We sell small servo drives to builders of packaging, pick-and-place and assembly machines. They ask for a matching motor for their smallest axes, some of them vertical, which must not drop when the power goes. We want a brushless AC servo motor with a holding brake, an absolute encoder and two cables, made under contract and sold under our name.

It must bolt onto machines that are already drilled for the 40 mm servo frame, with M4 socket screws put in from behind the flange. The maker winds and assembles small motors on one hand-assembly line in one shift. Its moulds and casting dies may have one side slide each at most.

| Item | Target or limit |
|---|---|
| Volume | 20,000 a year |
| Price to us | 85 euros at most |
| Output | 100 W: 0.32 N m at 3,000 rpm; 0.95 N m peak; 4,500 rpm top |
| Supply | 200 V class drive; brake 24 V, down to 10% under |
| Brake | Holds 0.32 N m unpowered; play under 1.5 degrees |
| Encoder | Absolute within a turn, 17 bits or finer, 5 V serial |
| Shaft load | 88 N sideways, 20 mm before the flange; 59 N lengthwise, either way |
| Mounting | Four M4 on a 46 mm circle; pilot 30 h7 x 2.5 mm; plain shaft 8 h6 x 25 mm, M3 thread in its end |
| Room | 150 mm behind the flange; motors side by side at 42 mm; cable exits up to 12 mm above the top |
| Mass | 0.9 kg with plugs, without cables |
| Cables | 0.9 m or longer; six-pin and seven-pin round plugs that cannot be swapped; earth connects first |
| Heat | Rated torque nonstop at 40 °C on a 200 x 200 x 6 mm aluminium plate; winding at most 130 °C |
| Sealing | IP65, except where the shaft comes out |

# The design

**What has to share one shaft**

At 3,000 rpm, 0.32 N m x 314 rad/s is 100 W, so the rating is consistent. The hard part is room: motor, brake and encoder must stand in line within 150 mm and a 40 mm square. One shift gives about 1,700 hours a year, so a motor must leave the line every five minutes. Stator, rotor and brake are therefore built beside the line, and final assembly stacks and connects them.

The main layout choice is where the rear bearing goes. Between stator and brake it would shorten the span, but its wall would block the way of the leads, and the code disc would hang about 50 mm behind it. I put it behind the brake, where the disc is 9.4 mm from its middle. The bearings then stand 98 mm apart. The 88 N side load acts 25.9 mm before the front bearing's middle, so that bearing carries 88 x 124/98.1 = 111 N and the rear one 23 N. Bending in the 8 mm journal is 88 x 25.9/50.3 = 45 MPa, reversed every turn. Even tripled by the sharp step behind the bearing, 135 MPa is low against about 400 MPa of fatigue strength for 42CrMo4 at 32 HRC.

A sealed 608 in front floats on a wave washer of about 30 N. A sealed 698 behind is fixed: its inner ring sits between a shoulder and a circlip, and its outer ring is clamped by the brake body. It stops the shaft both ways against the 59 N of thrust.

One long housing would hide the phase plug, the earth tag and the brake hub from the fitter's hands. I divide the body into front bracket, stator housing, lead bracket, brake housing and encoder cap: 12.5 + 41.5 + 12 + 41 + 28 mm with the cap's gasket, 135 mm in all. Four M2.5 x 70 screws from the front pull the metal sections together, with 8.3 mm in the thread. Their heads reach 19.85 mm sideways from the axis, just inside the 40 mm square. Along the front half the corners are hollowed to R3.8 about each mounting hole, which lets a 7 mm M4 head through.

**Enough copper to stay under 130 °C**

Twelve teeth and eight poles give one coil per tooth and short end turns. The stack is 36 mm across and 35 mm long. Eighty turns of 0.28 mm wire fill about three quarters of each coil's section. Finished coils in one slot stand only 0.46 mm apart, so no winding needle can work between them. A lane as wide as the 1.4 mm slot opening would cost a quarter of the copper and raise its loss from 32 to about 43 W. I make the stack a chain instead: each lamination has 0.5 mm hinge webs behind its slots, and the stack is opened for winding and closed again.

I estimate 0.33 N m per ampere hot, so rated torque takes 0.97 A. A phase has 8.2 ohms cold and about 11.3 hot: 3 x 0.97² x 11.3 = 32 W. With about 7 W in the brake and 4 W in iron and bearings, 43 W must leave through flange and housing. The estimate is 115 °C in the winding. At 4,500 rpm the motor generates 0.33 x 471/√3 = 90 V between lines. Resistance adds 19 V at rated current and inductance little more, well within a 200 V drive.

Cogging repeats 24 times a turn, every 15 degrees. Two rings of magnets, 7.5 degrees apart, largely cancel it. One rotor stamping does this, since its key stands 3.75 degrees off a pole and half of the stack is turned over.

The stack is up to 0.088 mm larger than its bore. At 170 °C the aluminium housing opens by 36 x 23e-6 x 150 = 0.12 mm, so it drops over. In service the warm housing gives back about 0.03 mm, and the smallest stacks would come loose, so the rim is also wetted with epoxy.

**A brake that fails shut**

A permanent-magnet brake has no play, but its coil must cancel the magnet within a band of current, and heat and low voltage both shift that current. I choose springs that close and a coil that opens. Six springs of 11 N press on a disc with two faces: 66 x 2 x 0.3 x 11.2 mm = 0.44 N m at the lowest friction. The coil takes 0.37 A. Hot and 10% under voltage it should pull about 169 N across the largest new gap, an estimate to be tested. Ground sleeves set the 0.12 mm gap. The disc floats on a square hub, with 0.7 degrees of play there and 0.4 at the armature's guides.

**Reading the angle next to a magnet**

A magnetic encoder chip would be cheap, but the brake coil ends 19 mm in front of the sensor and its field comes and goes. I use a reflective optical chip of 22 bits over a glass disc. The disc is centred by its own track while the shaft turns. An error of 0.003 mm at 8.5 mm radius is 1.2 arc minutes, and what remains is stored on the board. This lets us use a bare chip and disc instead of a complete bought encoder, which serves the price.

**Getting two cables out**

The lead bracket is 12 mm long, which leaves little room for a round collar about a 6.3 mm cable and its seal. The power cable therefore enters a low outlet that lies along the top and stands 10.5 mm high. The flange of a crimped sleeve sits in a pocket there and takes pull and twist. The encoder cable leaves through a collar in the cap, and a screwed bar presses it onto two ribs. Its cores lie in a loop, so their plug is mated with the cap off.

O-rings of 1 mm cord, squeezed by 22%, close the three metal seams. Gaskets and grommets close the rest. All are FKM, since the housing may reach 95 °C.

**Making it at the price**

At 20,000 a year a die soon repays the milling it saves. The brackets and brake housing are die-cast A380, machined only at seats, joints and holes. The stator housing has one section throughout, so it is sawn from a 6063 extrusion and bored. Laminations and brake plates are stamped. The brake body is pressed from iron powder, which forms its coil pocket without cutting. The outlet and cap are moulded PBT, and one slide forms the cap's pad, collar and cable hole. Bearings, magnets, disc, connectors, cables, warning label and small screws are bought.

**Stacking order**

The motor is built standing on its flange: bracket, washer, rotor, stator, lead bracket. Then comes the outlet on top, and through the open rear the earth tag and phase plug. The brake hub is bonded on, the brake slides over it in view, and the rear bearing is pressed on by its inner ring while the shaft's tip stands on an anvil. Brake housing, screws, warning label, encoder and cap follow. The encoder can be serviced with the cap off. The brake cannot be reached without drawing the rear bearing, which is the price of the long span.

**Check against the brief**

- Output: 4,500 rpm is met on voltage at rated torque. At the estimated 0.33 N m per ampere, 0.32 N m takes 0.97 A and 0.95 N m about 2.9 A; both torques are to be tested. Both currents lie within 5% of the drive's 1 A and 3 A, so if torque falls short a larger drive is needed.
- Supply: suits a 200 V drive; brake release at 10% under voltage to be tested.
- Brake: holding met, about 0.43 N m with a worn lining against 0.32. Play is 1.1 degrees at nominal sizes, but 0.01 mm more across the hub adds 0.11, so 1.5 isn't shown until hub, disc and guides have tolerances. How far a moving vertical axis drops before the springs stop it must be measured; if too far, the drive needs a faster clamp than its diode.
- Encoder: met, 22 bits on 5 V serial.
- Shaft load: strength met, 135 against 400 MPa. The small rear bearing's life under constant full thrust is still to be tested. An outward pull above the washer's force also moves the shaft through that bearing's play, a small part of the 1.5 mm sensor gap.
- Mounting: met, with a 46 mm circle, pilot 30 h7 x 2.5, shaft 8 h6 x 25 and M3 in its end, but the corner hollows leave no room for flat washers under the M4 heads.
- Room: met, 135 mm long, 40 mm wide at 42 mm pitch, exits at most 10.5 mm above the top. The encoder cable leaves upward, though, and its bend rises about 22 mm as drawn. The buyer must say whether the 12 mm covers it; if so, the cap needs a low outlet like the power cable's.
- Mass: met on an estimate of 0.79 kg with plugs; to be weighed.
- Cables: met, about 1.15 and 1.0 m. The plugs differ in shell, pins and keys, and the earth pin leads by 1.5 mm.
- Heat: estimated 115 °C, to be tested. The winding has no sensor of its own, so the drive must limit its load. A housing at 95 °C burns whoever touches it, so a hot-surface label, 18 mm square, sits on top of the brake housing, where it shows even in a closed row. A label does not keep hands off, and the 2 mm between motors at 42 mm pitch leaves no room for a guard round each. The guard therefore belongs to the machine and not to this model: the manual, still to be written, must tell the machine's builder to put one, open to the air, round the motor or its whole row wherever hands can reach. Before release for such machines, the winding's temperature must still be tested with a guard in place.
- Sealing: IP65 to be tested. Only the front bearing's seals close the shaft's passage.
- Slides: met, one at most.
- Volume: the dies, moulds and side-built groups suit 20,000; the five-minute pace is to be tested.
- Price: not costed, so 85 euros stays open until parts, labour and tooling are priced, before release. Castings, powder pressing and the built-in encoder serve it.

design.py (build123d, millimetres) builds the pieces and their assembly, and ends with product, the parts list, where each made piece names the folder of its shop programs. Part 1 of 3:

FILE: design.py
"""AC servo motor, 40 mm frame, 100 W, 200 V, with 24 V holding brake, absolute encoder and two flying leads.

Each piece of the motor is built about the shaft's axis, z toward the rear and y up.
A station (a name that ends in _AT) is a distance behind the flange face.
"""

import functools
import math

from build123d import *


# ---- Mounting face: 40 mm servo frame, 4 x M4 on PCD 46, pilot 30 h7, shaft 8 h6 x 25
FRAME = 40
HALF = FRAME / 2
FLANGE_T = 4
FLANGE_CORNER_R = 3.7
MOUNT_PCD = 46
MOUNT_D = 4.5
PILOT_D = 30
PILOT_H = 2.5
PILOT_RECESS_D = 25.4
PILOT_RECESS_DEPTH = 0.6
SHAFT_D = 8
SHAFT_OUT = 25
SHAFT_PASSAGE_D = 9.5

# ---- Body section: flats, a lobe round each tie screw, and corners that are relieved in front and full behind
TIE_X, TIE_Y = 17.6, 10.2
LOBE_R = HALF - TIE_X
CORNER_R = 20.5
CORNER_BLEND_R = 1
NOTCH_R = 2.45
NOTCH_DEPTH = 4.3
RAMP_L = 10
TIE_D, TIE_L, TIE_THREAD_L = 2.5, 70, 12  # M2.5, rolled
TIE_SHANK_D, TIE_HEAD_D, TIE_HEAD_H, TIE_KEY, TIE_SOCKET_L = 2.2, 4.5, 2.5, 2, 1.3
TIE_HOLE_D = 2.8

# ---- Seams
HOUSING_AT = 12.5
LEAD_BRACKET_AT = 54
BRAKE_HOUSING_AT = 66
CAP_GASKET_AT = 107
BODY_L = 135
GASKET_T, GASKET_GAP = 1, 0.8  # free and squeezed
CAP_AT = CAP_GASKET_AT + GASKET_GAP
HOUSING_L = LEAD_BRACKET_AT - HOUSING_AT
LEAD_BRACKET_L = BRAKE_HOUSING_AT - LEAD_BRACKET_AT
BRAKE_HOUSING_L = CAP_GASKET_AT - BRAKE_HOUSING_AT
CAP_L = BODY_L - CAP_AT

# ---- Common to castings, spigots and fits
STOCK = 0.4  # left on a casting for turning
SKIN_DRAFT = 0.5  # degrees, along the body
BOSS_DRAFT, ROOM_DRAFT = 3, 1.2  # degrees
LEAD_IN = 0.3
REGISTER_D = 37
REGISTER_DEPTH = 2.9
REGISTER_MOUTH, REGISTER_MOUTH_L = 0.25, 0.7  # 20 degree lead-in for the O-ring
SPIGOT_D = REGISTER_D - 0.04
SPIGOT_BORE, SPIGOT_CAST_BORE = 34, 33.6
SPIGOT_L, SPIGOT_EDGE = 2.8, 0.2
O_RING_BORE, O_RING_CORD = 35, 1
GROOVE_FROM, GROOVE_W, GROOVE_D = 0.5, 1.3, 35.45  # in each spigot; squeezes the ring by 22% and is 78% full
DOWEL_D, DOWEL_L, DOWEL_OUT, DOWEL_HOLE_D = 2, 8, 3.5, 2.1  # ISO 2338; one clocks each joint of the housing
DOWEL_SPARE = 1  # hole beyond a dowel's end
PITCH = {2: 0.4, 2.5: 0.45, 3: 0.5}  # ISO metric coarse

# ---- Bearings: 608 in front floats on a wave washer, 698 behind is fixed
FRONT_BEARING = dict(d=22, w=7, inner=12.5, seal=18, ball=4)
REAR_BEARING = dict(d=19, w=6, inner=11.5, seal=16, ball=3.2)
SEAT_PLAY = 0.02  # H7
JOURNAL_D = SHAFT_D + 0.004  # k5, for bearings of clearance C3
WAVE_OD, WAVE_ID, WAVE_T, WAVE_H = 21.6, 17.8, 0.3, 1.2  # its height with bearings of full width and no play
WAVE_FREE, WAVE_WORKING_H = 2, 1.47  # it presses 30 N at the height that stock bearings and a warm housing leave it
WAVE_AT = 1.2
FRONT_BEARING_AT = WAVE_AT + WAVE_H
FRONT_SHOULDER_AT = FRONT_BEARING_AT + FRONT_BEARING["w"]
FRONT_BOSS_D = 26
FRONT_WALL_AT, FRONT_BORE_AT = 3.5, 9.5
REAR_BEARING_AT = 101
REAR_NIP = 0.15  # the outer ring, up to 0.12 under its width, stands proud of its seat, so the brake body clamps it
CIRCLIP_AT = REAR_BEARING_AT + REAR_BEARING["w"]
CIRCLIP_T, CIRCLIP_GROOVE_D, CIRCLIP_GROOVE_W = 0.8, 7.6, 0.9  # DIN 471 for 8 mm
REAR_SHOULDER_D = 15.5
REAR_BOSS_D, REAR_BOSS_H = 23, 2.4  # its end is the shoulder that bears the pull of the brake's screws
REAR_WALL_T = 3

# ---- Stator: a chain of 12 hinged teeth, opened out to be wound in layers, closed again, and potted in its housing
# 80 turns of 0.28 mm wire (0.33 over grade 2 enamel) fill 73% of a coil's section; star connected, 8.2 ohms a phase cold
# Hot, it gives 0.33 N m per ampere. At the rated 0.32 N m copper loses 32 W, the brake 7 W, iron and bearings 4 W:
# on the usual 200 x 200 x 6 aluminium plate at 40 C the housing reaches 85 to 95 C and the winding about 115 C
TEETH = 12
TOOTH_ANGLE = 360 / TEETH
FIRST_TOOTH = 255  # degrees from +x
SHEET_T = 0.5
SHEETS = 70
STACK_L = SHEETS * SHEET_T
STACK_AT = 15.9
STACK_END_AT = STACK_AT + STACK_L
STATOR_D, STATOR_BORE = 36, 20
STATOR_SHRINK = 0.08  # on the largest stack; the hot housing gives 0.03 of it back
STATOR_BAND = 0.07  # the punched rim may be so much smaller
STATOR_STOP_D = 35.2
EXTRUDED_BORE = 34.4
TOOTH_W = 2.6
SLOT_FROM, SLOT_TO = 10.8, 15.8  # along a tooth, from the axis
SLOT_OPENING = 1.4
SLOT_CORNER_R = 0.25
HINGE_T, HINGE_HOLE_D = 0.5, 0.6  # behind each slot the yoke is lanced up to a hole, and the web outside it is the hinge
LANCE_W = 0.02
KEY_NOTCH_W, KEY_NOTCH_DEPTH = 2, 0.4  # the shrinking fixture clocks the stack by this notch and the housing by its dowel hole
LINER_T, LINER_PROUD = 0.1, 2  # each coil side is wrapped all round, and every way from wire to steel is over 2 long
FLAP_PLAY, FLAP_SHORT = 0.015, 0.8  # the two flaps lap over each other between the phases, and each ends so far from its corner
INSULATOR_D = 33.6
SPOKE_H, SPOKE_R = 3, 1
INNER_FENCE_W, INNER_FENCE_H = 4.2, 4.8
OUTER_FENCE_W, OUTER_FENCE_H = 5.2, 6.2
TAB_W, TAB_R = 1.6, 16.4
RESIN_COVER = 0.5  # over the end turns
RING_BOARD_AT = STACK_END_AT + OUTER_FENCE_H
RING_BOARD_D, RING_BOARD_T, RING_BOARD_BORE = 33.2, 1.2, 14
COIL_PAD_R, COIL_PAD_ANGLE, COIL_PAD_HOLE = 14.5, 7.5, 0.5
PHASE_SOCKET_Y, PHASE_PAD_HOLE = -9.6, 1.1

# ---- Rotor: 8 poles in two rings, 7.5 degrees apart; 0.4 running gap
POLES = 8
POLE_ANGLE = 360 / POLES
SKEW = 7.5
CORE_D = 14
MAGNET_D, MAGNET_EDGE, GLUE_GAP = 19, 1.3, 0.03
MAGNET_L = STACK_L / 2
NIB_W, NIB_H = 0.8, 0.5
BAND_T, BAND_LAP = 0.1, 1
BALANCE_RING_T = 2.5
SEAT_BORE = 10  # of the balance rings
SEAT_D = SEAT_BORE + 0.03  # pressed
KEY_W, KEY_DEPTH = 2, 0.8
KEYWAY_END_AT = STACK_END_AT + KEY_W / 2 + 0.2
COLLAR_D = 12
COLLAR_AT = STACK_END_AT + BALANCE_RING_T
NECK_D = 9.8
TAIL_BORE = 6  # of the encoder hub
TAIL_D = TAIL_BORE - 0.01
TAIL_FLAT, TAIL_FLAT_AT = 2.6, 109.6  # from the axis, for the hub's set screw
TAIL_AT = 109
SHAFT_END_AT = 114
SHAFT_CHAMFER = 0.5
END_THREAD_D, END_HOLE_L = 3, 8  # M3
CENTRE_D = 3.2  # mouth of the 60 degree centre holes

# ---- Brake: holds 6 x 11 N x 2 faces x 0.3 x 11.2 mm = 0.44 N m, with 0.7 degrees of play at the hub and 0.4 at the guides
# Hot and 10% under voltage the coil pulls 169 N across the largest new gap, 0.14, and 82 N across the 0.25 of a worn lining; the springs press 66 N
BRAKE_D, BRAKE_BORE, BRAKE_L = 36, 10.4, 22
BRAKE_ROOM_D, BRAKE_ROOM_CORNER = 36.2, 0.8
BRAKE_AT = REAR_BEARING_AT - BRAKE_L
BRAKE_RECESS = 0.5  # clears the bearing's inner ring
POCKET_ID, POCKET_OD, POCKET_DEPTH = 19.4, 26, 18
POTTING = 0.1
BRAKE_HOLE_R = 15.5  # springs and sleeves stand on this radius
SPRINGS, SLEEVES, FIRST_SLEEVE = 6, 3, 30
SPRING_D, SPRING_WIRE, SPRING_COILS, SPRING_FREE = 3.2, 0.5, 12, 14.2
SPRING_HOLE_D, SPRING_HOLE_L = 3.4, 10
BRAKE_GAP = 0.12  # within 0.02: ground sleeves, chosen to suit the ground armature and the faced disc
SPRING_L = SPRING_HOLE_L + BRAKE_GAP
ARMATURE_T, DISC_T, PLATE_T = 2.9, 3, 1.9
ARMATURE_AT = BRAKE_AT - BRAKE_GAP - ARMATURE_T
DISC_AT = ARMATURE_AT - DISC_T
PLATE_AT = DISC_AT - PLATE_T
PLATE_D, PLATE_BORE, ARMATURE_BORE, DISC_D = 35.4, 20, 11, 26.4
DISC_LEAD_IN = 0.4
SLEEVE_D, SLEEVE_BORE, GUIDE_W = 4, 2.2, 4.1
SLEEVE_L = BRAKE_AT - DISC_AT
LEAD_SLOT_W = 6  # takes the coil's socket
HUB_AF, HUB_CORNER_R, HUB_L, HUB_LAND, HUB_PLAY = 15, 2.5, 5, 0.15, 0.06
HUB_BORE, HUB_FLAT = 11, 5  # a flat, so far from the axis, drives the hub; it is bonded, not pressed
HUB_SEAT_D = HUB_BORE - 2 * GLUE_GAP
HUB_GAP = 0.6  # to the armature, which follows the lining as it wears
HUB_AT = ARMATURE_AT - HUB_GAP - HUB_L
PLATE_SCREW_L, PLATE_TAP_L = 12, 6.5  # M2
BRAKE_SCREW_R, BRAKE_SCREW_L, BRAKE_TAP_L = 14.8, 8, 7  # M2.5
BRAKE_SCREW_ANGLES = (60, 120, 240, 300)
BRAKE_DOWEL_OUT = 2.5  # opposite the coil's socket, so the brake goes in one way only
TIE_TAP_L = 10.5
LABEL_W, LABEL_T, LABEL_AT = 18, 0.1, 86  # hot-surface label, on the flat of the brake housing's top

# ---- Keyed, latching connectors inside the motor: the socket's width, depth and height, the plug's width and length, and how far it enters
PHASE_CONNECTOR = dict(ways=3, pitch=5, w=15, deep=5, h=4.25, plug_w=13.4, plug_l=5.5, plug_in=4, wire=1.4)
BRAKE_CONNECTOR = dict(ways=2, pitch=1.25, w=5.75, deep=4.05, h=4.25, plug_w=3.8, plug_l=5.7, plug_in=3, wire=1)
SIGNAL_CONNECTOR = dict(ways=7, pitch=1.25, w=12, deep=4.05, h=4.25, plug_w=10.05, plug_l=5.7, plug_in=3, wire=1)  # JST GH
WIRE_PLUG_H, KEY_RIB_W, KEY_RIB_H = 2.6, 3, 0.4
CATCH_W, CATCH_L, CATCH_H = 2, 1.6, 0.2
CONTACT_IN = 2  # where a core ends in its plug
BRAKE_SOCKET_Y = 15.2

# ---- Leads inside the motor
CORE_WIRE_D, BRAKE_WIRE_D, SIGNAL_WIRE_D, SCREEN_WIRE_D = 1.2, 0.9, 0.8, 0.6  # over their ETFE
BEND_RATIO = 3  # a lead's bend radius over its diameter
FRONT_ROW_AT, REAR_ROW_AT = 59.3, 60.8  # the phases pass the outlet's bush in front, brake and earth behind
SHEATH_END_Y = 10  # of the encoder cable, under its clamp
LOOP_Y, LOOP_AT = -14, 130  # the encoder's cores lie in a loop 50 long, so the plug is mated with the cap off

# ---- Encoder
# The disc is centred by its track, under a microscope, while the shaft turns in its own bearings: 0.003 off is 1.2 arc minutes.
# What is left is measured against a master encoder and stored on the board.
ENCODER_HUB_D, ENCODER_HUB_L, ENCODER_SPIGOT_D = 12, 4.4, 7.8  # the spigot leaves the disc room to be centred
CODE_DISC_D, CODE_DISC_BORE, CODE_DISC_T, CODE_TRACK_R = 22, 8, 1, 8.5
CODE_DISC_AT = TAIL_AT + ENCODER_HUB_L
SENSOR_W, SENSOR_H, SENSOR_GAP = 5, 0.9, 1.5
ENCODER_BOARD_AT = CODE_DISC_AT + CODE_DISC_T + SENSOR_GAP + SENSOR_H
ENCODER_BOARD_D, ENCODER_BOARD_W, ENCODER_BOARD_T = 34, 25, 1.6
BASE_H = ENCODER_BOARD_AT - CAP_GASKET_AT
BASE_D, BASE_PLAY = 25.8, 0.08
BASE_EAR_W, BASE_EAR_T, BASE_EAR_D = 9, 1.6, 34.8
BASE_SCREW_R, BASE_SCREW_L, BASE_HOLE_D = 15, 6, 2.4  # M2
POST_R, POST_D, POST_HOLE_D = 14.2, 4.8, 1.8
BOARD_HOLE_D, BOARD_SCREW_L = 2.4, 9.5  # 2.2 tapping screws
PEG_R, PEG_D, PEG_HOLE_D, PEG_ANGLES = 12.1, 1.15, 1.2, (40, 140)  # two pegs locate the board, and with it the sensor
SOCKET_Y = 5.5  # its mouth, which faces down
SCREEN_PAD, SCREEN_PAD_HOLE = (9.5, 3.3), 0.8
SCREEN_TAG_W, SCREEN_TAG_BEND, SCREEN_TAG_TAIL = 2.2, 3, 6

# ---- Encoder cap
CAP_WALL, CAP_EDGE_R = 1.7, 1
CAP_INSIDE_R, CAP_ROOT_R = CAP_WALL / 2, 0.4  # where the end wall meets the side walls, and the cable's cradle
CAP_BLEND_R = 1.2  # along the side walls, in the lobes and beside the screw bosses
CAP_SCREW_X, CAP_SCREW_Y = 16.1, 8.8
CAP_SCREW_L, CAP_SCREW_GRIP, CAP_TAP_L = 25, 3.8, 5.3  # M2.5
CAP_SEAT = CAP_SCREW_L - CAP_SCREW_GRIP - GASKET_GAP
CAP_BOSS_R, CAP_WELL_R, CAP_WELL_BOSS_R, CAP_STOP_R = 2.9, 2.4, 3.6, 2
BEAD_INSET, BEAD_W = 0.6, 0.9
TONGUE_W, TONGUE_T, TONGUE_H = 10, 1, 2.8
ENCODER_CABLE_AT = 126
ENCODER_CABLE_D = 7.2
CAP_COLLAR_D, CAP_COLLAR_H, CAP_HOLE_D = 13.5, 3, 9.6
PAD_AT, PAD_H = 111.5, 0.7
GROMMET_FLANGE_D, GROMMET_LIP_D, GROMMET_FLANGE_T = 12, 11, 1
GROMMET_SQUEEZE = 0.3  # a fifth of a grommet's wall
BAR_Y, BAR_W, BAR_T = 13.3, 6.2, 1.2  # a bar inside the cap clamps the sheath on two ribs
BAR_GRIP = ENCODER_CABLE_D - 1  # from bar to ribs
BAR_AT = ENCODER_CABLE_AT - BAR_GRIP / 2
BAR_SCREW_X, BAR_SCREW_L, BAR_HOLE_L = 6.6, 6.5, 8  # 2.2 tapping screws
RIB_T, RIB_PITCH, RIB_DRAFT = 1.2, 3, 1

# ---- Power outlet; its own z is up and its y runs along the motor from the screws
OUTLET_SCREW_AT, OUTLET_SCREW_X = 57, 8.2
OUTLET_FRONT, OUTLET_REAR = 14, 6.5
OUTLET_W, OUTLET_TOP_W, OUTLET_H, OUTLET_SHOULDER_H = 18.6, 9.8, 9.7, 4.2
OUTLET_WALL, OUTLET_DRAFT, OUTLET_EDGE_R = 1.4, 2, 1
OUTLET_EAR_R, OUTLET_EAR_H, OUTLET_WELL_R = 2.6, 2.6, 2.15
OUTLET_SCREW_L, OUTLET_TAP_L = 6, 3.9  # M2, in blind holes
OUTLET_STOP_R, HEEL_W, HEEL_L = 1.7, 8, 1.1  # two stops and a heel set the gasket's squeeze
POWER_CABLE_D, POWER_CABLE_H = 6.3, 5.3  # its axis above the motor's top
OUTLET_MOUTH_D, OUTLET_RING_D, OUTLET_RING_T = 8.4, 10.4, 1.5
GROMMET_NECK_L, GROMMET_WING_W = OUTLET_WALL + 0.3, OUTLET_MOUTH_D + 4
CRIMP_W, CRIMP_H, CRIMP_T, CRIMP_R = 10, 7.4, 1, 2  # the flange of a sleeve that is crimped on the sheath
FERRULE_BORE, FERRULE_D, FERRULE_L = POWER_CABLE_D - 0.4, 7.1, 4
CRIMP_PLAY = 0.1  # a side, in the outlet's pocket, which takes pull, push and twist
CRIMP_IN = GROMMET_NECK_L + OUTLET_RING_T + 0.2 + RIB_T + CRIMP_PLAY  # behind the outlet's front
SHEATH_IN = CRIMP_IN + CRIMP_T + FERRULE_L
WINDOW_W, WINDOW_FROM_AT, WINDOW_TO_AT, WINDOW_R = 11, 57.4, 62.6, 1.6
BUSH_T, BUSH_L = 0.8, 4.4  # the gasket lines the window through the whole wall
EARTH_R, EARTH_BOSS_R, EARTH_FROM_AT, EARTH_AT, EARTH_TAG_ANGLE = 13.4, 3, 63, 67, 110
LEAD_BORE_AT = EARTH_FROM_AT - 0.2  # the lead bracket is bored up to the earth boss
TAG_T, TAG_EYE_AT, WASHER_T = 0.3, 8.75, 0.5

# ---- Plugs: circular plastic connectors with cable clamp; (radius, distance from the cable's exit)
PLUG_OUTLINE = [(5, 0), (7, 2), (9.3, 5.5), (9.8, 8), (11, 8), (11.75, 9), (11.75, 13), (11, 14), (8.6, 14), (8.6, 20), (9.8, 21), (9.8, 45),
                (9.2, 46), (9.2, 56), (12.4, 56), (12.4, 62.4), (11.8, 63)]
PLUG_FLANGE_FROM, PLUG_FLANGE_T, PLUG_FLANGE_R = 54, 3, 8
PLUG_H = 13
PLUG_MOUTH_R, PLUG_FLOOR = 7.8, 50
PLUG_RIBS, PLUG_RIB_W, PLUG_RIB_R, PLUG_RIB_FROM, PLUG_RIB_TO = 6, 1.6, 10.8, 22, 44
CLAMP_L, CLAMP_W, CLAMP_T, CLAMP_SCREW = 22, 6, 5, 8
PIN_L, EARTH_PIN_LEAD, PLUG_KEY_W = 8, 1.5, 2.4  # the earth pin makes first and breaks last
# The two differ in shell size, pins and keys, so neither enters the other's socket
POWER_PLUG = dict(cable_d=POWER_CABLE_D, shell=1, pins=6, pin_d=1.6, pin_r=4.5, middle_pin=False, keys=(90,))
ENCODER_PLUG = dict(cable_d=ENCODER_CABLE_D, shell=0.88, pins=6, pin_d=1, pin_r=3.4, middle_pin=True, keys=(30, 210, 270))
POWER_PLUG_PLACE, POWER_PLUG_HEADING = (59, 155, PLUG_H), 148.5
ENCODER_PLUG_PLACE, ENCODER_PLUG_HEADING = (-77, 73, PLUG_H * ENCODER_PLUG["shell"]), 212

POWER_CABLE_PATH = [
    (-19, 3.5, 46), (0, 14, 44.5), (11, 24, 28.5), (19.5, 39, 12.5), (30.5, 58, 4), (41.5, 78, 6.5), (44, 92.5, 20), (38.5, 95, 35),
    (31, 86.5, 42.5), (28, 72, 40.5), (35, 56.5, 28.5), (51.5, 48, 14.5), (70, 54, 5), (79, 73, 3.5), (78, 96, 5), (64, 114, 10.5),
    (43.5, 123, 16.5), (23, 118, 19), (13.5, 100, 17), (18, 77.5, 12.5), (32, 59, 10), (46, 42, 10.5), (60.5, 36, 8), (75, 45.5, 6.5),
    (84.5, 66, 7.5), (81, 89, 11), (68.5, 108, 16.5), (49.5, 119, 24.5), (27.5, 115.5, 30.5), (13.5, 97.5, 31.5), (13.5, 74.5, 29.5), (24.5, 54, 25.5),
    (42.5, 41.5, 18), (65.5, 41.5, 14.5), (85.5, 53, 11.5), (98.5, 71.5, 6.5), (101.5, 89, 3.5), (89.5, 102.5, 3.5), (71.5, 116.5, 4.5), (53, 120.5, 7.5),
    (39.5, 109.5, 11.5), (38, 88.5, 17.5), (45.5, 67, 24), (49, 46.5, 26.5), (49.5, 34, 19.5), (50, 31, 10), (51, 37, 3.5), (54.5, 50, 5),
    (69, 64.5, 12), (90, 72, 15), (103.5, 82.5, 10.5), (102.5, 101, 8), (90, 120.5, 6), (75.5, 139, 9)]
ENCODER_CABLE_PATH = [
    (-114.5, 0.5, 53.5), (-92, 2, 58), (-68.5, 7.5, 56), (-47.5, 17, 49.5), (-27, 25, 40.5), (-6, 33, 32.5), (7.5, 51.5, 25.5), (7.5, 74.5, 20.5),
    (1, 95.5, 20), (-11.5, 104.5, 22.5), (-24.5, 100.5, 30), (-31.5, 83.5, 35), (-29, 60, 33), (-15.5, 43.5, 25.5), (6.5, 42.5, 20), (27, 51.5, 17.5),
    (34.5, 71, 15.5), (30.5, 91.5, 16.5), (26.5, 103.5, 30), (19.5, 102, 43.5), (7.5, 90.5, 48), (-5.5, 72.5, 40.5), (-10, 56.5, 26), (-3, 50, 12.5),
    (13, 56.5, 5.5), (29.5, 73, 4), (32.5, 96.5, 4), (25, 119.5, 4.5), (12.5, 139, 9.5), (-5.5, 150, 19), (-27, 144, 23.5), (-43, 126, 24.5),
    (-50.5, 103.5, 23.5), (-48.5, 80.5, 18.5), (-34.5, 67, 10.5), (-14, 70.5, 4.5), (0.5, 88.5, 4.5), (4.5, 112, 4.5), (1.5, 136, 6.5), (-7.5, 157.5, 9.5),
    (-25.5, 167, 10.5), (-45, 159.5, 10.5), (-54.5, 138, 9.5), (-56.5, 114.5, 11.5), (-62, 91, 13)]

ON_END = (Align.CENTER, Align.CENTER, Align.MIN)
CORNERS = ((1, 1), (-1, 1), (-1, -1), (1, -1))


def polar(radius, angle):
    return radius * math.cos(math.radians(angle)), radius * math.sin(math.radians(angle))


def lean(height, angle):
    """How far a drafted wall moves over its height."""
    return height * math.tan(math.radians(angle))


TIE_PLACES = [(sx * TIE_X, sy * TIE_Y) for sx, sy in CORNERS]
MOUNT_PLACES = [polar(MOUNT_PCD / 2, 45 + 90 * k) for k in range(4)]
CAP_SCREW_PLACES = [(sx * CAP_SCREW_X, sy * CAP_SCREW_Y) for sx, sy in CORNERS]
RELIEF_R = math.dist(MOUNT_PLACES[0], TIE_PLACES[0]) - LOBE_R  # 3.8: room for an ISO 4762 M4 head, its float in the hole, and paint
DOWEL_PLACE = (TIE_Y, -TIE_X)  # in a lobe that has no tie screw
BRAKE_SCREW_PLACES = [polar(BRAKE_SCREW_R, angle) for angle in BRAKE_SCREW_ANGLES]
BRAKE_DOWEL_PLACE = (0, -BRAKE_SCREW_R)
SPRING_PLACES = [polar(BRAKE_HOLE_R, 360 / SPRINGS * k) for k in range(SPRINGS)]
SLEEVE_ANGLES = [FIRST_SLEEVE + 360 / SLEEVES * k for k in range(SLEEVES)]
SLEEVE_PLACES = [polar(BRAKE_HOLE_R, angle) for angle in SLEEVE_ANGLES]
BASE_SCREW_PLACES = [(BASE_SCREW_R, 0), (-BASE_SCREW_R, 0)]
POST_PLACES = [(0, POST_R), (0, -POST_R)]
PEG_PLACES = [polar(PEG_R, angle) for angle in PEG_ANGLES]
BAR_SCREW_PLACES = [(BAR_SCREW_X, BAR_Y), (-BAR_SCREW_X, BAR_Y)]
OUTLET_SCREW_PLACES = [(OUTLET_SCREW_X, 0), (-OUTLET_SCREW_X, 0)]
TOOTH_ANGLES = [FIRST_TOOTH + TOOTH_ANGLE * k for k in range(TEETH)]
COIL_PADS = [[polar(COIL_PAD_R, angle + side * COIL_PAD_ANGLE) for side in (-1, 1)] for angle in TOOTH_ANGLES]  # start and end of each coil
PHASE_PADS = [(k * PHASE_CONNECTOR["pitch"], PHASE_SOCKET_Y) for k in (-1, 0, 1)]
MAGNET_ANGLES = [90 + ring * SKEW / 2 + POLE_ANGLE * k for ring in (-1, 1) for k in range(POLES)]


# ---------------------------------------------------------------- sketches that several pieces share

def half_section(points, plane=Plane.XZ):
    """A closed outline of (radius, z) or (radius, z, corner radius), for a revolve about z."""
    with BuildSketch() as section:
        with BuildLine():
            Polyline(*[p[:2] for p in points], close=True)
        make_face()
        for r, z, corner in (p for p in points if len(p) == 3):
            fillet(section.vertices().sort_by_distance((r, z))[0], corner)
    return plane * section.sketch


def body_section(z, full, inset=0.0):
    """The body's outline at height z: full or relieved corners, drawn in by inset."""
    lobe, other, origin = Vector(TIE_X, TIE_Y), Vector(TIE_Y, TIE_X), Vector(0, 0)
    lobe_r = LOBE_R - inset

    def arc(centre, a, b):
        return a, centre + (a + b - centre * 2).normalized() * (a - centre).length, b

    if full:
        far, near = CORNER_R + CORNER_BLEND_R, LOBE_R + CORNER_BLEND_R
        turn = math.degrees(math.acos((far**2 + lobe.length**2 - near**2) / (2 * far * lobe.length)))
        hollow = lobe.normalized().rotate(Axis.Z, turn) * far
    else:
        hollow = Vector(MOUNT_PLACES[0])
    mirrored = lambda v: Vector(v.Y, v.X)
    side, waist = Vector(HALF - inset, TIE_Y), lobe + (hollow - lobe).normalized() * lobe_r
    arcs = [arc(lobe, side, waist), arc(other, mirrored(waist), mirrored(side))]
    if full:
        foot = hollow.normalized() * (CORNER_R - inset)
        arcs += [arc(hollow, waist, foot), arc(origin, foot, mirrored(foot)), arc(mirrored(hollow), mirrored(foot), mirrored(waist))]
    else:
        arcs += [arc(hollow, waist, mirrored(waist))]
    with BuildSketch() as section:
        with BuildLine():
            for quarter in (0, 90, 180, 270):
                Line(Vector(side.X, -side.Y).rotate(Axis.Z, quarter), side.rotate(Axis.Z, quarter))
                for points in arcs:
                    ThreePointArc(*[p.rotate(Axis.Z, quarter) for p in points])
        make_face()
    face = section.face()
    return Pos(0, 0, z) * (face if face.normal_at().Z > 0 else -face)


def slot_section():
    """One slot with its opening; it lies along +x."""
    half_angle = TOOTH_ANGLE / 2
    tip, root = (Vector(along, TOOTH_W / 2).rotate(Axis.Z, -half_angle) for along in (SLOT_FROM, SLOT_TO))
    mouth, floor = (along / math.cos(math.radians(half_angle)) for along in (SLOT_FROM, SLOT_TO))
    r = SLOT_CORNER_R
    with BuildSketch() as section:
        add(half_section([(mouth, 0), (tip.X, tip.Y, r), (root.X, root.Y, r), (floor, 0, r), (root.X, -root.Y, r), (tip.X, -tip.Y, r)], Plane.XY))
        with Locations((SLOT_FROM, 0)):
            Rectangle(3, SLOT_OPENING)
    return section.sketch


def beside_slot_middle(along, distance):
    """The point, so far along a tooth that lies on +x, that stands this distance short of the middle of the slot on its +y side."""
    return along, lean(along, TOOTH_ANGLE / 2) - distance / math.cos(math.radians(TOOTH_ANGLE / 2))


def tap_depth(d, depth):
    """How far the tap goes in a blind hole of that depth."""
    return round(depth - 1.5 * PITCH[d] - 0.05, 2)


def tapped_hole(d, depth, point=118):
    """A blind tapped hole from z = 0 upward: the thread, some plain hole, and the drill's point."""
    r = (d - PITCH[d]) / 2
    with BuildPart() as hole:
        revolve(half_section([(0, 0), (r, 0), (r, depth), (0, depth + lean(r, 90 - point / 2))]), Axis.Z)
        Cylinder(d / 2, tap_depth(d, depth), align=ON_END)
    return hole.part


def ring_section(bore, outer, length, bore_chamfer=0.0, edge=0.0):
    """Half section of a plain ring that stands on z = 0."""
    a, b, c, e = bore / 2, outer / 2, bore_chamfer, edge
    inside = [(a + c, length), (a, length - c), (a, c), (a + c, 0)] if c else [(a, length), (a, 0)]
    outside = [(b - e, 0), (b, e), (b, length - e), (b - e, length)] if e else [(b, 0), (b, length)]
    return half_section(inside + outside)


def drilled_hole(d, depth):
    """A blind hole from z = 0 upward, with the drill's point."""
    with BuildPart() as hole:
        revolve(half_section([(0, 0), (d / 2, 0), (d / 2, depth), (0, depth + lean(d / 2, 31))]), Axis.Z)
    return hole.part


def spigot_cut(face, way):
    """What the lathe takes off round a spigot that stands on the face at that z and points that way, with its O-ring groove."""
    r, groove_r, end, out = SPIGOT_D / 2, GROOVE_D / 2, face + way * SPIGOT_L, face + way * (SPIGOT_L + 2)
    near, far = face + way * GROOVE_FROM, face + way * (GROOVE_FROM + GROOVE_W)
    return half_section([(r, face), (30, face), (30, out), (15, out), (15, end), (r - SPIGOT_EDGE, end), (r, end - way * SPIGOT_EDGE),
                         (r, far), (groove_r, far), (groove_r, near), (r, near)])


def spigot_bore_cut(end, floor):
    """The bore of a spigot that ends at that z; it takes the potted end turns."""
    r, way = SPIGOT_BORE / 2, math.copysign(1, floor - end)
    return half_section([(r - 1, end), (r + SPIGOT_EDGE, end), (r, end + way * SPIGOT_EDGE), (r, floor), (r - 1, floor)])


def register(face, way):
    """(radius, z) from the mouth of a register in the face at that z to its floor."""
    r = REGISTER_D / 2
    return [(r + REGISTER_MOUTH, face), (r, face + way * REGISTER_MOUTH_L), (r, face + way * REGISTER_DEPTH)]


# ---------------------------------------------------------------- housing

@functools.cache
def front_bracket_casting():
    """As it leaves the die, which parts behind the flange."""
    pilot_r, boss_r, seat_r = PILOT_D / 2 + STOCK, FRONT_BOSS_D / 2, FRONT_BEARING["d"] / 2 - STOCK
    spigot_end, mouth_r = HOUSING_AT + SPIGOT_L + STOCK, SPIGOT_CAST_BORE / 2
    with BuildPart() as casting:
        with BuildSketch(Plane.XY.offset(FLANGE_T)):
            RectangleRounded(FRAME, FRAME, FLANGE_CORNER_R)
        extrude(amount=-FLANGE_T - STOCK, taper=2)
        root_r = pilot_r + lean(PILOT_H, BOSS_DRAFT)
        revolve(half_section([(0, -PILOT_H - STOCK), (pilot_r, -PILOT_H - STOCK), (root_r, -STOCK, 0.8), (root_r + 1.5, -STOCK), (root_r + 1.5, 1), (0, 1)]), Axis.Z)
        extrude(body_section(FLANGE_T, full=False), amount=HOUSING_AT + STOCK - FLANGE_T, taper=1)
        with Locations((0, 0, HOUSING_AT)):
            Cone(SPIGOT_D / 2 + STOCK + 0.1, SPIGOT_D / 2 + STOCK, spigot_end - HOUSING_AT, align=ON_END)
        # room for the end turns, the bearing boss and the shaft's passage
        revolve(half_section([
            (0, -4), (SHAFT_PASSAGE_D / 2 - STOCK - 0.3, -4), (SHAFT_PASSAGE_D / 2 - STOCK, WAVE_AT + STOCK),
            (seat_r - lean(FRONT_BEARING["w"] + 1, BOSS_DRAFT), WAVE_AT + STOCK, 0.8), (seat_r, FRONT_SHOULDER_AT), (boss_r, FRONT_SHOULDER_AT),
            (boss_r + lean(FRONT_SHOULDER_AT - FRONT_WALL_AT, BOSS_DRAFT + 1), FRONT_WALL_AT, 1),
            (mouth_r - lean(spigot_end - FRONT_WALL_AT, ROOM_DRAFT), FRONT_WALL_AT, 1), (mouth_r, spigot_end), (0, spigot_end)]), Axis.Z, mode=Mode.SUBTRACT)
        add(front_notches(), mode=Mode.SUBTRACT)
    return casting.part


def front_notches():
    """Open pockets in the flange's sides, for the heads of the tie screws."""
    with BuildPart() as notches:
        with BuildSketch(Plane.XY.offset(NOTCH_DEPTH)):
            with Locations(*[(x + math.copysign(3, x), y) for x, y in TIE_PLACES]):
                SlotCenterToCenter(6, 2 * NOTCH_R)
        extrude(amount=-NOTCH_DEPTH - 1, taper=-BOSS_DRAFT)
    return notches.part


def make_front_bracket():
    pilot_r, recess_r, passage_r, seat_r = PILOT_D / 2, PILOT_RECESS_D / 2, SHAFT_PASSAGE_D / 2, (FRONT_BEARING["d"] + SEAT_PLAY) / 2
    floor = PILOT_RECESS_DEPTH - PILOT_H
    with BuildPart() as bracket:
        add(front_bracket_casting())
        # flange face, pilot and its recess, shaft passage and bearing seat
        revolve(half_section([
            (0, -5), (30, -5), (30, 0), (pilot_r, 0), (pilot_r, LEAD_IN - PILOT_H), (pilot_r - LEAD_IN, -PILOT_H), (recess_r, -PILOT_H),
            (recess_r - PILOT_RECESS_DEPTH, floor), (passage_r, floor), (passage_r, WAVE_AT), (seat_r, WAVE_AT),
            (seat_r, FRONT_SHOULDER_AT - LEAD_IN), (seat_r + LEAD_IN, FRONT_SHOULDER_AT), (0, FRONT_SHOULDER_AT)]), Axis.Z, mode=Mode.SUBTRACT)
        revolve(spigot_cut(HOUSING_AT, 1), Axis.Z, mode=Mode.SUBTRACT)
        revolve(spigot_bore_cut(HOUSING_AT + SPIGOT_L, FRONT_BORE_AT), Axis.Z, mode=Mode.SUBTRACT)
        with Locations(Location((*DOWEL_PLACE, HOUSING_AT), (180, 0, 0))):
            add(drilled_hole(DOWEL_D, DOWEL_L - DOWEL_OUT + DOWEL_SPARE), mode=Mode.SUBTRACT)
        with Locations(*MOUNT_PLACES):
            Cylinder(MOUNT_D / 2, FLANGE_T, align=ON_END, mode=Mode.SUBTRACT)
        with Locations(*TIE_PLACES):
            Cylinder(TIE_HOLE_D / 2, HOUSING_AT, align=ON_END, mode=Mode.SUBTRACT)
    return bracket.part


def make_stator_housing():
    bore_r, stop_r, stop, ledge = STATOR_D / 2, STATOR_STOP_D / 2, STACK_AT - HOUSING_AT, HOUSING_L - REGISTER_DEPTH
    with BuildPart() as housing:
        extrude(body_section(0, full=False), amount=HOUSING_L)
        # a register at each end, the stator's seat and its stop
        revolve(half_section([(0, 0), *register(0, 1), (stop_r, REGISTER_DEPTH), (stop_r, stop), (bore_r, stop), (bore_r, ledge - LEAD_IN), (bore_r + 0.1, ledge),
                              *register(HOUSING_L, -1)[::-1], (0, HOUSING_L)]), Axis.Z, mode=Mode.SUBTRACT)
        with Locations(*TIE_PLACES):
            Cylinder(TIE_HOLE_D / 2, HOUSING_L, align=ON_END, mode=Mode.SUBTRACT)
        with Locations(Location((*DOWEL_PLACE, 0)), Location((*DOWEL_PLACE, HOUSING_L), (180, 0, 0))):
            add(drilled_hole(DOWEL_HOLE_D, DOWEL_OUT + DOWEL_SPARE), mode=Mode.SUBTRACT)
    return housing.part


@functools.cache
def lead_bracket_casting():
    """As it leaves the die, which parts at the rear face; the two cores meet under the earth boss."""
    front, rear, waist = -SPIGOT_L - STOCK, LEAD_BRACKET_L + SPIGOT_L + STOCK, EARTH_FROM_AT - LEAD_BRACKET_AT
    mouth_r, spigot_r = SPIGOT_CAST_BORE / 2, SPIGOT_D / 2 + STOCK
    waist_r = mouth_r - lean(waist - front, BOSS_DRAFT)
    with BuildPart() as casting:
        extrude(body_section(LEAD_BRACKET_L + STOCK, full=True), amount=-LEAD_BRACKET_L - 2 * STOCK, taper=SKIN_DRAFT * 2)
        with BuildSketch(Plane.XY.offset(LEAD_BRACKET_L + STOCK)), Locations((0, HALF + STOCK)):  # stock for the outlet's seat
            Rectangle(2 * (OUTLET_SCREW_X + OUTLET_EAR_R + STOCK), 1.5, align=(Align.CENTER, Align.MAX))
        extrude(amount=-LEAD_BRACKET_L - 2 * STOCK, taper=SKIN_DRAFT * 2)
        with Locations(*[(x, y, -STOCK) for x, y in MOUNT_PLACES]):  # the corner reliefs run out here
            Cone(RELIEF_R, MOUNT_PCD / 2 - CORNER_R - 0.2, RAMP_L, align=ON_END, mode=Mode.SUBTRACT)
        revolve(half_section([(0, front), (spigot_r, front), (spigot_r + 0.1, 0), (spigot_r + 0.1, LEAD_BRACKET_L), (spigot_r, rear), (0, rear)]), Axis.Z)
        revolve(half_section([(0, front), (mouth_r, front), (waist_r, waist), (mouth_r, rear), (0, rear)]), Axis.Z, mode=Mode.SUBTRACT)
        with BuildSketch(Plane.XY.offset(waist)):  # earth boss
            with Locations((EARTH_R + EARTH_BOSS_R / 2, 0)):
                SlotCenterToCenter(EARTH_BOSS_R, 2 * EARTH_BOSS_R + 0.4)
            Circle(waist_r + 1.5, mode=Mode.INTERSECT)
        extrude(amount=EARTH_AT - EARTH_FROM_AT, taper=BOSS_DRAFT + 1)
    return casting.part


def make_lead_bracket():
    top = Plane((0, HALF, 0), x_dir=(1, 0, 0), z_dir=(0, -1, 0))  # its y is the bracket's z
    with BuildPart() as bracket:
        add(lead_bracket_casting())
        revolve(spigot_cut(0, -1), Axis.Z, mode=Mode.SUBTRACT)
        revolve(spigot_bore_cut(-SPIGOT_L, LEAD_BORE_AT - LEAD_BRACKET_AT), Axis.Z, mode=Mode.SUBTRACT)
        revolve(spigot_cut(LEAD_BRACKET_L, 1), Axis.Z, mode=Mode.SUBTRACT)
        with Locations(DOWEL_PLACE):
            Cylinder(DOWEL_D / 2, LEAD_BRACKET_L, align=ON_END, mode=Mode.SUBTRACT)
        with Locations(*TIE_PLACES):
            Cylinder(TIE_HOLE_D / 2, LEAD_BRACKET_L, align=ON_END, mode=Mode.SUBTRACT)
        with Locations((EARTH_R, 0)):
            Cylinder(2.5 / 2, EARTH_AT - LEAD_BRACKET_AT, align=ON_END, mode=Mode.SUBTRACT)  # M2.5
        split(bisect_by=top)  # the outlet's seat, flush with the stator housing
        with BuildSketch(top):
            with Locations((0, (WINDOW_FROM_AT + WINDOW_TO_AT) / 2 - LEAD_BRACKET_AT)):
                RectangleRounded(WINDOW_W, WINDOW_TO_AT - WINDOW_FROM_AT, WINDOW_R)  # for the leads
        extrude(amount=7, mode=Mode.SUBTRACT)
        with Locations(*[top * Pos(x, OUTLET_SCREW_AT - LEAD_BRACKET_AT) for x, _ in OUTLET_SCREW_PLACES]):
            add(tapped_hole(2, OUTLET_TAP_L, point=140), mode=Mode.SUBTRACT)
    return bracket.part


BRAKE_FLOOR = REAR_BEARING_AT + REAR_NIP - BRAKE_HOUSING_AT
BRAKE_SCREW_SEAT = REAR_BEARING_AT + REAR_WALL_T - BRAKE_HOUSING_AT
REAR_RIM_R = 17.6


@functools.cache
def brake_housing_casting():
    """As it leaves the die, which parts at the front face."""
    face, back, boss_end = BRAKE_HOUSING_L + STOCK, BRAKE_SCREW_SEAT, BRAKE_HOUSING_L + REAR_BOSS_H + STOCK
    register_r, room_r, seat_r = REGISTER_D / 2 - STOCK, BRAKE_ROOM_D / 2 - 0.2, REAR_BEARING["d"] / 2 - STOCK
    boss_r, hole_r, floor = REAR_BOSS_D / 2 + 0.3, REAR_SHOULDER_D / 2 - STOCK, BRAKE_HOUSING_L - STOCK
    with BuildPart() as casting:
        extrude(body_section(-STOCK, full=True), amount=face + STOCK, taper=SKIN_DRAFT)
        # recess for the brake screws' heads, and the bearing boss in it
        revolve(half_section([(0, back), (REAR_RIM_R - lean(face - back, BOSS_DRAFT), back, 0.3), (REAR_RIM_R, face), (0, face)]), Axis.Z, mode=Mode.SUBTRACT)
        root_r = boss_r + lean(boss_end - back, BOSS_DRAFT)
        revolve(half_section([(0, back - 1), (root_r + 1, back - 1), (root_r + 1, back), (root_r, back, 0.2), (boss_r, boss_end), (0, boss_end)]), Axis.Z)
        with Locations(*[(x, y, back) for x, y in CAP_SCREW_PLACES]):
            Cone(CAP_BOSS_R + 0.4, CAP_BOSS_R + 0.2, face - back, align=ON_END)
        with BuildSketch(Plane.XY.offset(back)):  # ribs that carry the encoder
            Rectangle(2 * REAR_RIM_R + 2, 5.4)
        extrude(amount=face - back, taper=BOSS_DRAFT)
        # room for brake and bearing
        revolve(half_section([
            (0, -STOCK), (register_r, -STOCK), (room_r, REGISTER_DEPTH),
            (room_r - lean(BRAKE_FLOOR - REGISTER_DEPTH, ROOM_DRAFT), BRAKE_FLOOR - STOCK, 0.8), (seat_r, BRAKE_FLOOR - STOCK),
            (seat_r - lean(REAR_BEARING["w"], BOSS_DRAFT), floor, 0.5), (hole_r, floor), (hole_r - 0.2, boss_end), (0, boss_end)]), Axis.Z, mode=Mode.SUBTRACT)
    return casting.part


def brake_housing_bore():
    """(radius, z) along register, brake room, bearing seat and shoulder."""
    room_r, seat_r, hole_r, corner = BRAKE_ROOM_D / 2, (REAR_BEARING["d"] + SEAT_PLAY) / 2, REAR_SHOULDER_D / 2, BRAKE_ROOM_CORNER
    return [*register(0, 1), (room_r + 0.2, REGISTER_DEPTH), (room_r, REGISTER_DEPTH + 0.5), (room_r, BRAKE_FLOOR - corner), (room_r - corner, BRAKE_FLOOR),
            (seat_r + LEAD_IN, BRAKE_FLOOR), (seat_r, BRAKE_FLOOR + LEAD_IN), (seat_r, BRAKE_HOUSING_L), (hole_r, BRAKE_HOUSING_L)]


def make_brake_housing():
    boss_r, hole_r, face, end = REAR_BOSS_D / 2, REAR_SHOULDER_D / 2, BRAKE_HOUSING_L, BRAKE_HOUSING_L + REAR_BOSS_H
    with BuildPart() as housing:
        add(brake_housing_casting())
        # front face and bore; the encoder's spigot and the rear face
        revolve(half_section([(0, -2), (30, -2), (30, 0), *brake_housing_bore(), (hole_r, end), (boss_r - LEAD_IN, end), (boss_r, end - LEAD_IN), (boss_r, face),
                              (30, face), (30, end + 2), (0, end + 2)]), Axis.Z, mode=Mode.SUBTRACT)
        with Locations(*TIE_PLACES):
            add(tapped_hole(TIE_D, TIE_TAP_L), mode=Mode.SUBTRACT)
        with Locations(DOWEL_PLACE):
            add(drilled_hole(DOWEL_HOLE_D, DOWEL_OUT + DOWEL_SPARE), mode=Mode.SUBTRACT)
        with Locations(*[Location((x, y, face), (180, 0, 0)) for x, y in CAP_SCREW_PLACES]):
            add(tapped_hole(2.5, CAP_TAP_L), mode=Mode.SUBTRACT)
        with BuildSketch(Plane.XY.offset(BRAKE_FLOOR)):
            with Locations(*BRAKE_SCREW_PLACES):
                Circle(TIE_HOLE_D / 2)
            with Locations(BRAKE_DOWEL_PLACE):
                Circle(DOWEL_HOLE_D / 2)
            with Locations(*BASE_SCREW_PLACES):
                Circle(2 / 2)  # M2
        extrude(amount=face - BRAKE_FLOOR, mode=Mode.SUBTRACT)
    return housing.part


def make_tie_screw():
    """Longer than any stock M2.5; its shank is the wire that the thread is rolled on."""
    shank_r, thread_r, head_r = TIE_SHANK_D / 2, TIE_D / 2, TIE_HEAD_D / 2
    with BuildPart() as screw:
        revolve(half_section([(0, -TIE_L), (thread_r, -TIE_L), (thread_r, TIE_THREAD_L - TIE_L), (shank_r, TIE_THREAD_L - TIE_L), (shank_r, 0, 0.2), (head_r, 0),
                              (head_r, TIE_HEAD_H - 0.2), (head_r - 0.2, TIE_HEAD_H), (0, TIE_HEAD_H)]), Axis.Z)
        with BuildSketch(Plane.XY.offset(TIE_HEAD_H)):
            RegularPolygon(TIE_KEY / 2, 6, major_radius=False)
        extrude(amount=-TIE_SOCKET_L, mode=Mode.SUBTRACT)
    return screw.part


def make_warning_label():
    with BuildPart() as label:
        with BuildSketch():
            RectangleRounded(LABEL_W, LABEL_W, 1)
        extrude(amount=LABEL_T)
    return label.part


CAP_CABLE = ENCODER_CABLE_AT - CAP_AT


def cap_room_section(boss_r):
    """The cap's inside at its mouth, round screw bosses of that radius, with every corner blended."""
    with BuildSketch() as section:
        add(body_section(0, full=True, inset=CAP_WALL))
        with Locations(*CAP_SCREW_PLACES):
            Circle(boss_r, mode=Mode.SUBTRACT)
    outline = section.faces().sort_by(SortBy.AREA)[-1].outer_wire()
    return Face(outline.offset_2d(-CAP_BLEND_R).offset_2d(CAP_BLEND_R))


@functools.cache
def cap_room():
    """The inside of the encoder cap, less its screw bosses and the cable's cradle."""
    depth, well_from, bar_seat = CAP_L - CAP_WALL, CAP_SEAT - CAP_WALL, BAR_AT - CAP_AT
    with BuildPart() as room:
        extrude(cap_room_section(CAP_WELL_BOSS_R), amount=depth, taper=SKIN_DRAFT)
        fillet(room.edges().group_by(Axis.Z)[-1], CAP_INSIDE_R)
        extrude(cap_room_section(CAP_BOSS_R), amount=well_from, taper=SKIN_DRAFT)  # the bosses are slimmer under the screws' heads
        with BuildSketch(Plane.XY.offset(depth)), Locations((0, BAR_Y)), GridLocations(0, RIB_PITCH, 1, 2):  # ribs that bite the sheath
            Rectangle(2 * BAR_SCREW_X, RIB_T)
        extrude(amount=bar_seat + BAR_GRIP - depth, taper=RIB_DRAFT, mode=Mode.SUBTRACT)
        with Locations(*[(x, y, bar_seat) for x, y in BAR_SCREW_PLACES]):  # bosses for the clamp's screws
            Cone(POST_D / 2, POST_D / 2 + lean(depth - bar_seat, RIB_DRAFT), depth - bar_seat, align=ON_END, mode=Mode.SUBTRACT)
            Cone(POST_HOLE_D / 2 + 0.04, POST_HOLE_D / 2 - 0.04, BAR_HOLE_L, align=ON_END)
        between_ribs, end_wall = room.faces().filter_by(Plane.XY).group_by(Axis.Z)[-1].sort_by(SortBy.AREA)
        fillet(between_ribs.edges() + end_wall.inner_wires()[0].edges(), CAP_ROOT_R)
    return room.part

def make_encoder_cap():
    top = Plane((0, HALF - 1, 0), x_dir=(-1, 0, 0), z_dir=(0, 1, 0))  # its y is the cap's z
    pad_from = PAD_AT - CAP_AT
    with BuildPart() as cap:
        extrude(body_section(0, full=True), amount=CAP_L, taper=SKIN_DRAFT)
        fillet(cap.edges().group_by(Axis.Z)[-1], CAP_EDGE_R)
        with BuildSketch(top):  # pad and cable collar
            with Locations((0, CAP_CABLE)):
                Circle(CAP_COLLAR_D / 2 + 0.2)
            with Locations((0, (pad_from + CAP_CABLE) / 2)):
                Rectangle(CAP_COLLAR_D + 0.4, CAP_CABLE - pad_from)
        extrude(amount=1 + PAD_H, taper=2)
        with Locations(top * Pos(0, CAP_CABLE)):
            Cone(CAP_COLLAR_D / 2 + 0.05, CAP_COLLAR_D / 2 - 0.1, 1 + CAP_COLLAR_H, align=ON_END)
        add(cap_room(), mode=Mode.SUBTRACT)
        with Locations(top * Pos(0, CAP_CABLE, -2)):
            Cone(CAP_HOLE_D / 2 - 0.05, CAP_HOLE_D / 2 + 0.05, 3 + CAP_COLLAR_H, align=ON_END, mode=Mode.SUBTRACT)
        with Locations(*[(x, y, -GASKET_GAP) for x, y in CAP_SCREW_PLACES]):
            Cone(CAP_STOP_R, CAP_STOP_R + 0.05, GASKET_GAP, align=ON_END)  # stops that limit the gasket's squeeze
            Cone(1.35, 1.35 + lean(CAP_SEAT + GASKET_GAP, SKIN_DRAFT + 0.1), CAP_SEAT + GASKET_GAP, align=ON_END, mode=Mode.SUBTRACT)
        with Locations(*[(x, y, CAP_SEAT) for x, y in CAP_SCREW_PLACES]):
            Cone(CAP_WELL_R, CAP_WELL_R + lean(CAP_L - CAP_SEAT, 1), CAP_L - CAP_SEAT, align=ON_END, mode=Mode.SUBTRACT)
    return cap.part


def make_cable_clamp():
    with BuildPart() as bar:
        with BuildSketch():
            SlotCenterToCenter(2 * BAR_SCREW_X, BAR_W)
            with GridLocations(2 * BAR_SCREW_X, 0, 2, 1):
                Circle(BOARD_HOLE_D / 2, mode=Mode.SUBTRACT)
        extrude(amount=BAR_T)
    return bar.part


def make_cap_gasket():
    with BuildPart() as gasket:
        with BuildSketch():
            add(body_section(0, full=True, inset=lean(BRAKE_HOUSING_L, SKIN_DRAFT)))
            Circle(REAR_RIM_R + 0.3, mode=Mode.SUBTRACT)
            with Locations(*CAP_SCREW_PLACES):
                Circle(CAP_BOSS_R + 0.2)
                Circle(CAP_STOP_R + 0.1, mode=Mode.SUBTRACT)
        extrude(amount=GASKET_GAP)
        with BuildSketch():  # sealing bead, under the cap's wall and round each screw
            add(body_section(0, full=True, inset=BEAD_INSET))
            add(body_section(0, full=True, inset=BEAD_INSET + BEAD_W), mode=Mode.SUBTRACT)
            with Locations(*CAP_SCREW_PLACES):
                Circle(CAP_BOSS_R)
                Circle(CAP_STOP_R + 0.1, mode=Mode.SUBTRACT)
        extrude(amount=GASKET_T)
        with BuildSketch(), GridLocations(0, 2 * (HALF - CAP_WALL - 0.1) - TONGUE_T, 1, 2):  # tongues that locate it in the cap
            SlotOverall(TONGUE_W, TONGUE_T)
        extrude(amount=TONGUE_H)
    return gasket.part


GROMMET_SEAT = HALF - CAP_WALL - lean(CAP_CABLE, SKIN_DRAFT)  # the cap's ceiling under the collar


def make_encoder_grommet():
    neck, t = HALF + CAP_COLLAR_H - GROMMET_SEAT, GROMMET_FLANGE_T
    bore_r, neck_r = ENCODER_CABLE_D / 2, CAP_HOLE_D / 2 + GROMMET_SQUEEZE
    with BuildPart() as grommet:
        revolve(half_section([
            (bore_r, -t), (GROMMET_FLANGE_D / 2, -t), (GROMMET_FLANGE_D / 2, 0), (neck_r, 0), (neck_r, neck), (GROMMET_LIP_D / 2, neck),
            (GROMMET_LIP_D / 2, neck + 0.4), (CAP_HOLE_D / 2 - 0.2, neck + t), (bore_r, neck + t)]), Axis.Z)
    return grommet.part


def outlet_block(inset):
    """The outlet's outer form, or with a wall's inset its inside: a block with sloping shoulders."""
    front, rear, height = inset - OUTLET_FRONT, OUTLET_REAR - inset, OUTLET_H - inset
    foot, top, shoulder = OUTLET_W / 2 - inset, OUTLET_TOP_W / 2 - inset / 2, OUTLET_SHOULDER_H - inset / 3
    side, corner = foot - lean(shoulder, OUTLET_DRAFT), 2 - inset
    with BuildPart() as block:
        extrude(half_section([(-foot, 0), (foot, 0), (side, shoulder, corner), (top, height, corner), (-top, height, corner), (-side, shoulder, corner)]), amount=20, both=True)
        extrude(half_section([(front, 0), (rear, 0), (rear - lean(height + 1, OUTLET_DRAFT), height + 1), (front + lean(height + 1, OUTLET_DRAFT), height + 1)], Plane.YZ),
                amount=20, both=True, mode=Mode.INTERSECT)
        if not inset:
            ends = [block.faces().sort_by(Axis.Y)[k] for k in (0, -1)]
            fillet([e for face in ends for e in face.edges() if e.center().Z > 0.1], OUTLET_EDGE_R)
    return block.part


def arch(r, y):
    """An opening for the cable across the outlet at that y, open toward the motor."""
    axis = POWER_CABLE_H - GASKET_GAP
    with BuildSketch(Plane.XZ.offset(-y)) as opening:
        with BuildLine():
            Polyline((r, axis), (r + 0.15, 0), (-r - 0.15, 0), (-r, axis))
            ThreePointArc((-r, axis), (0, axis + r), (r, axis))
        make_face()
    return opening.sketch


def crimp_pocket():
    """Two ribs across the outlet, and two cheeks between them, that hold the flange of the cable's sleeve."""
    middle, slot, spare = CRIMP_IN + CRIMP_T / 2 - OUTLET_FRONT, CRIMP_T + 2 * CRIMP_PLAY, lean(POWER_CABLE_H, RIB_DRAFT)
    with BuildPart() as pocket:
        with BuildSketch(Plane.XY.offset(0.3)), Locations((0, middle)):  # it ends clear of the gasket
            Rectangle(OUTLET_W, slot + 2 * RIB_T)
        extrude(amount=OUTLET_H, taper=-RIB_DRAFT)
        with BuildSketch(), Locations((0, middle)):
            Rectangle(CRIMP_W + 2 * (CRIMP_PLAY + spare), slot + 2 * spare)
        extrude(amount=OUTLET_H + 1, taper=RIB_DRAFT, mode=Mode.SUBTRACT)
        extrude(arch(POWER_CABLE_D / 2 + CRIMP_PLAY, middle), amount=3, dir=(0, -1, 0), mode=Mode.SUBTRACT)
        extrude(arch(FERRULE_D / 2 + CRIMP_PLAY, middle), amount=3, dir=(0, 1, 0), mode=Mode.SUBTRACT)
    return pocket.part


@functools.cache
def outlet_room():
    """The inside of the outlet, with the open mouth that takes the grommet."""
    with BuildPart() as room:
        add(outlet_block(OUTLET_WALL))
        with Locations(*OUTLET_SCREW_PLACES):
            Cone(OUTLET_WELL_R + 1, OUTLET_WELL_R + 1.3, OUTLET_H, align=ON_END, mode=Mode.SUBTRACT)
        extrude(arch(OUTLET_MOUTH_D / 2, -OUTLET_FRONT), amount=CRIMP_IN - RIB_T, dir=(0, 1, 0))
        add(crimp_pocket(), mode=Mode.SUBTRACT)
    return room.part


def make_power_outlet():
    with BuildPart() as outlet:
        add(outlet_block(0))
        with Locations(*OUTLET_SCREW_PLACES):
            Cone(OUTLET_EAR_R, OUTLET_EAR_R - lean(OUTLET_EAR_H, OUTLET_DRAFT), OUTLET_EAR_H, align=ON_END)
        with Locations(*[(x, y, -GASKET_GAP) for x, y in OUTLET_SCREW_PLACES]):
            Cone(OUTLET_STOP_R, OUTLET_STOP_R + 0.05, GASKET_GAP, align=ON_END)
            Cone(1.1, 1.15, GASKET_GAP + OUTLET_EAR_H, align=ON_END, mode=Mode.SUBTRACT)
        root, heel = OUTLET_REAR - 0.5, OUTLET_REAR + HEEL_L
        extrude(half_section([(root, 0), (OUTLET_REAR + 0.1, 0), (OUTLET_REAR + 0.1, -GASKET_GAP), (heel, -GASKET_GAP), (heel, 1.4, 0.5), (root, 1.4)], Plane.YZ), amount=HEEL_W / 2, both=True)
        with BuildSketch(Plane.XY.offset(OUTLET_EAR_H)):  # scallops for the screw heads
            with Locations(*[(x + math.copysign(2, x), y) for x, y in OUTLET_SCREW_PLACES]):
                SlotCenterToCenter(4, 2 * OUTLET_WELL_R)
        extrude(amount=OUTLET_H, taper=-OUTLET_DRAFT, mode=Mode.SUBTRACT)
        add(outlet_room(), mode=Mode.SUBTRACT)
    return outlet.part
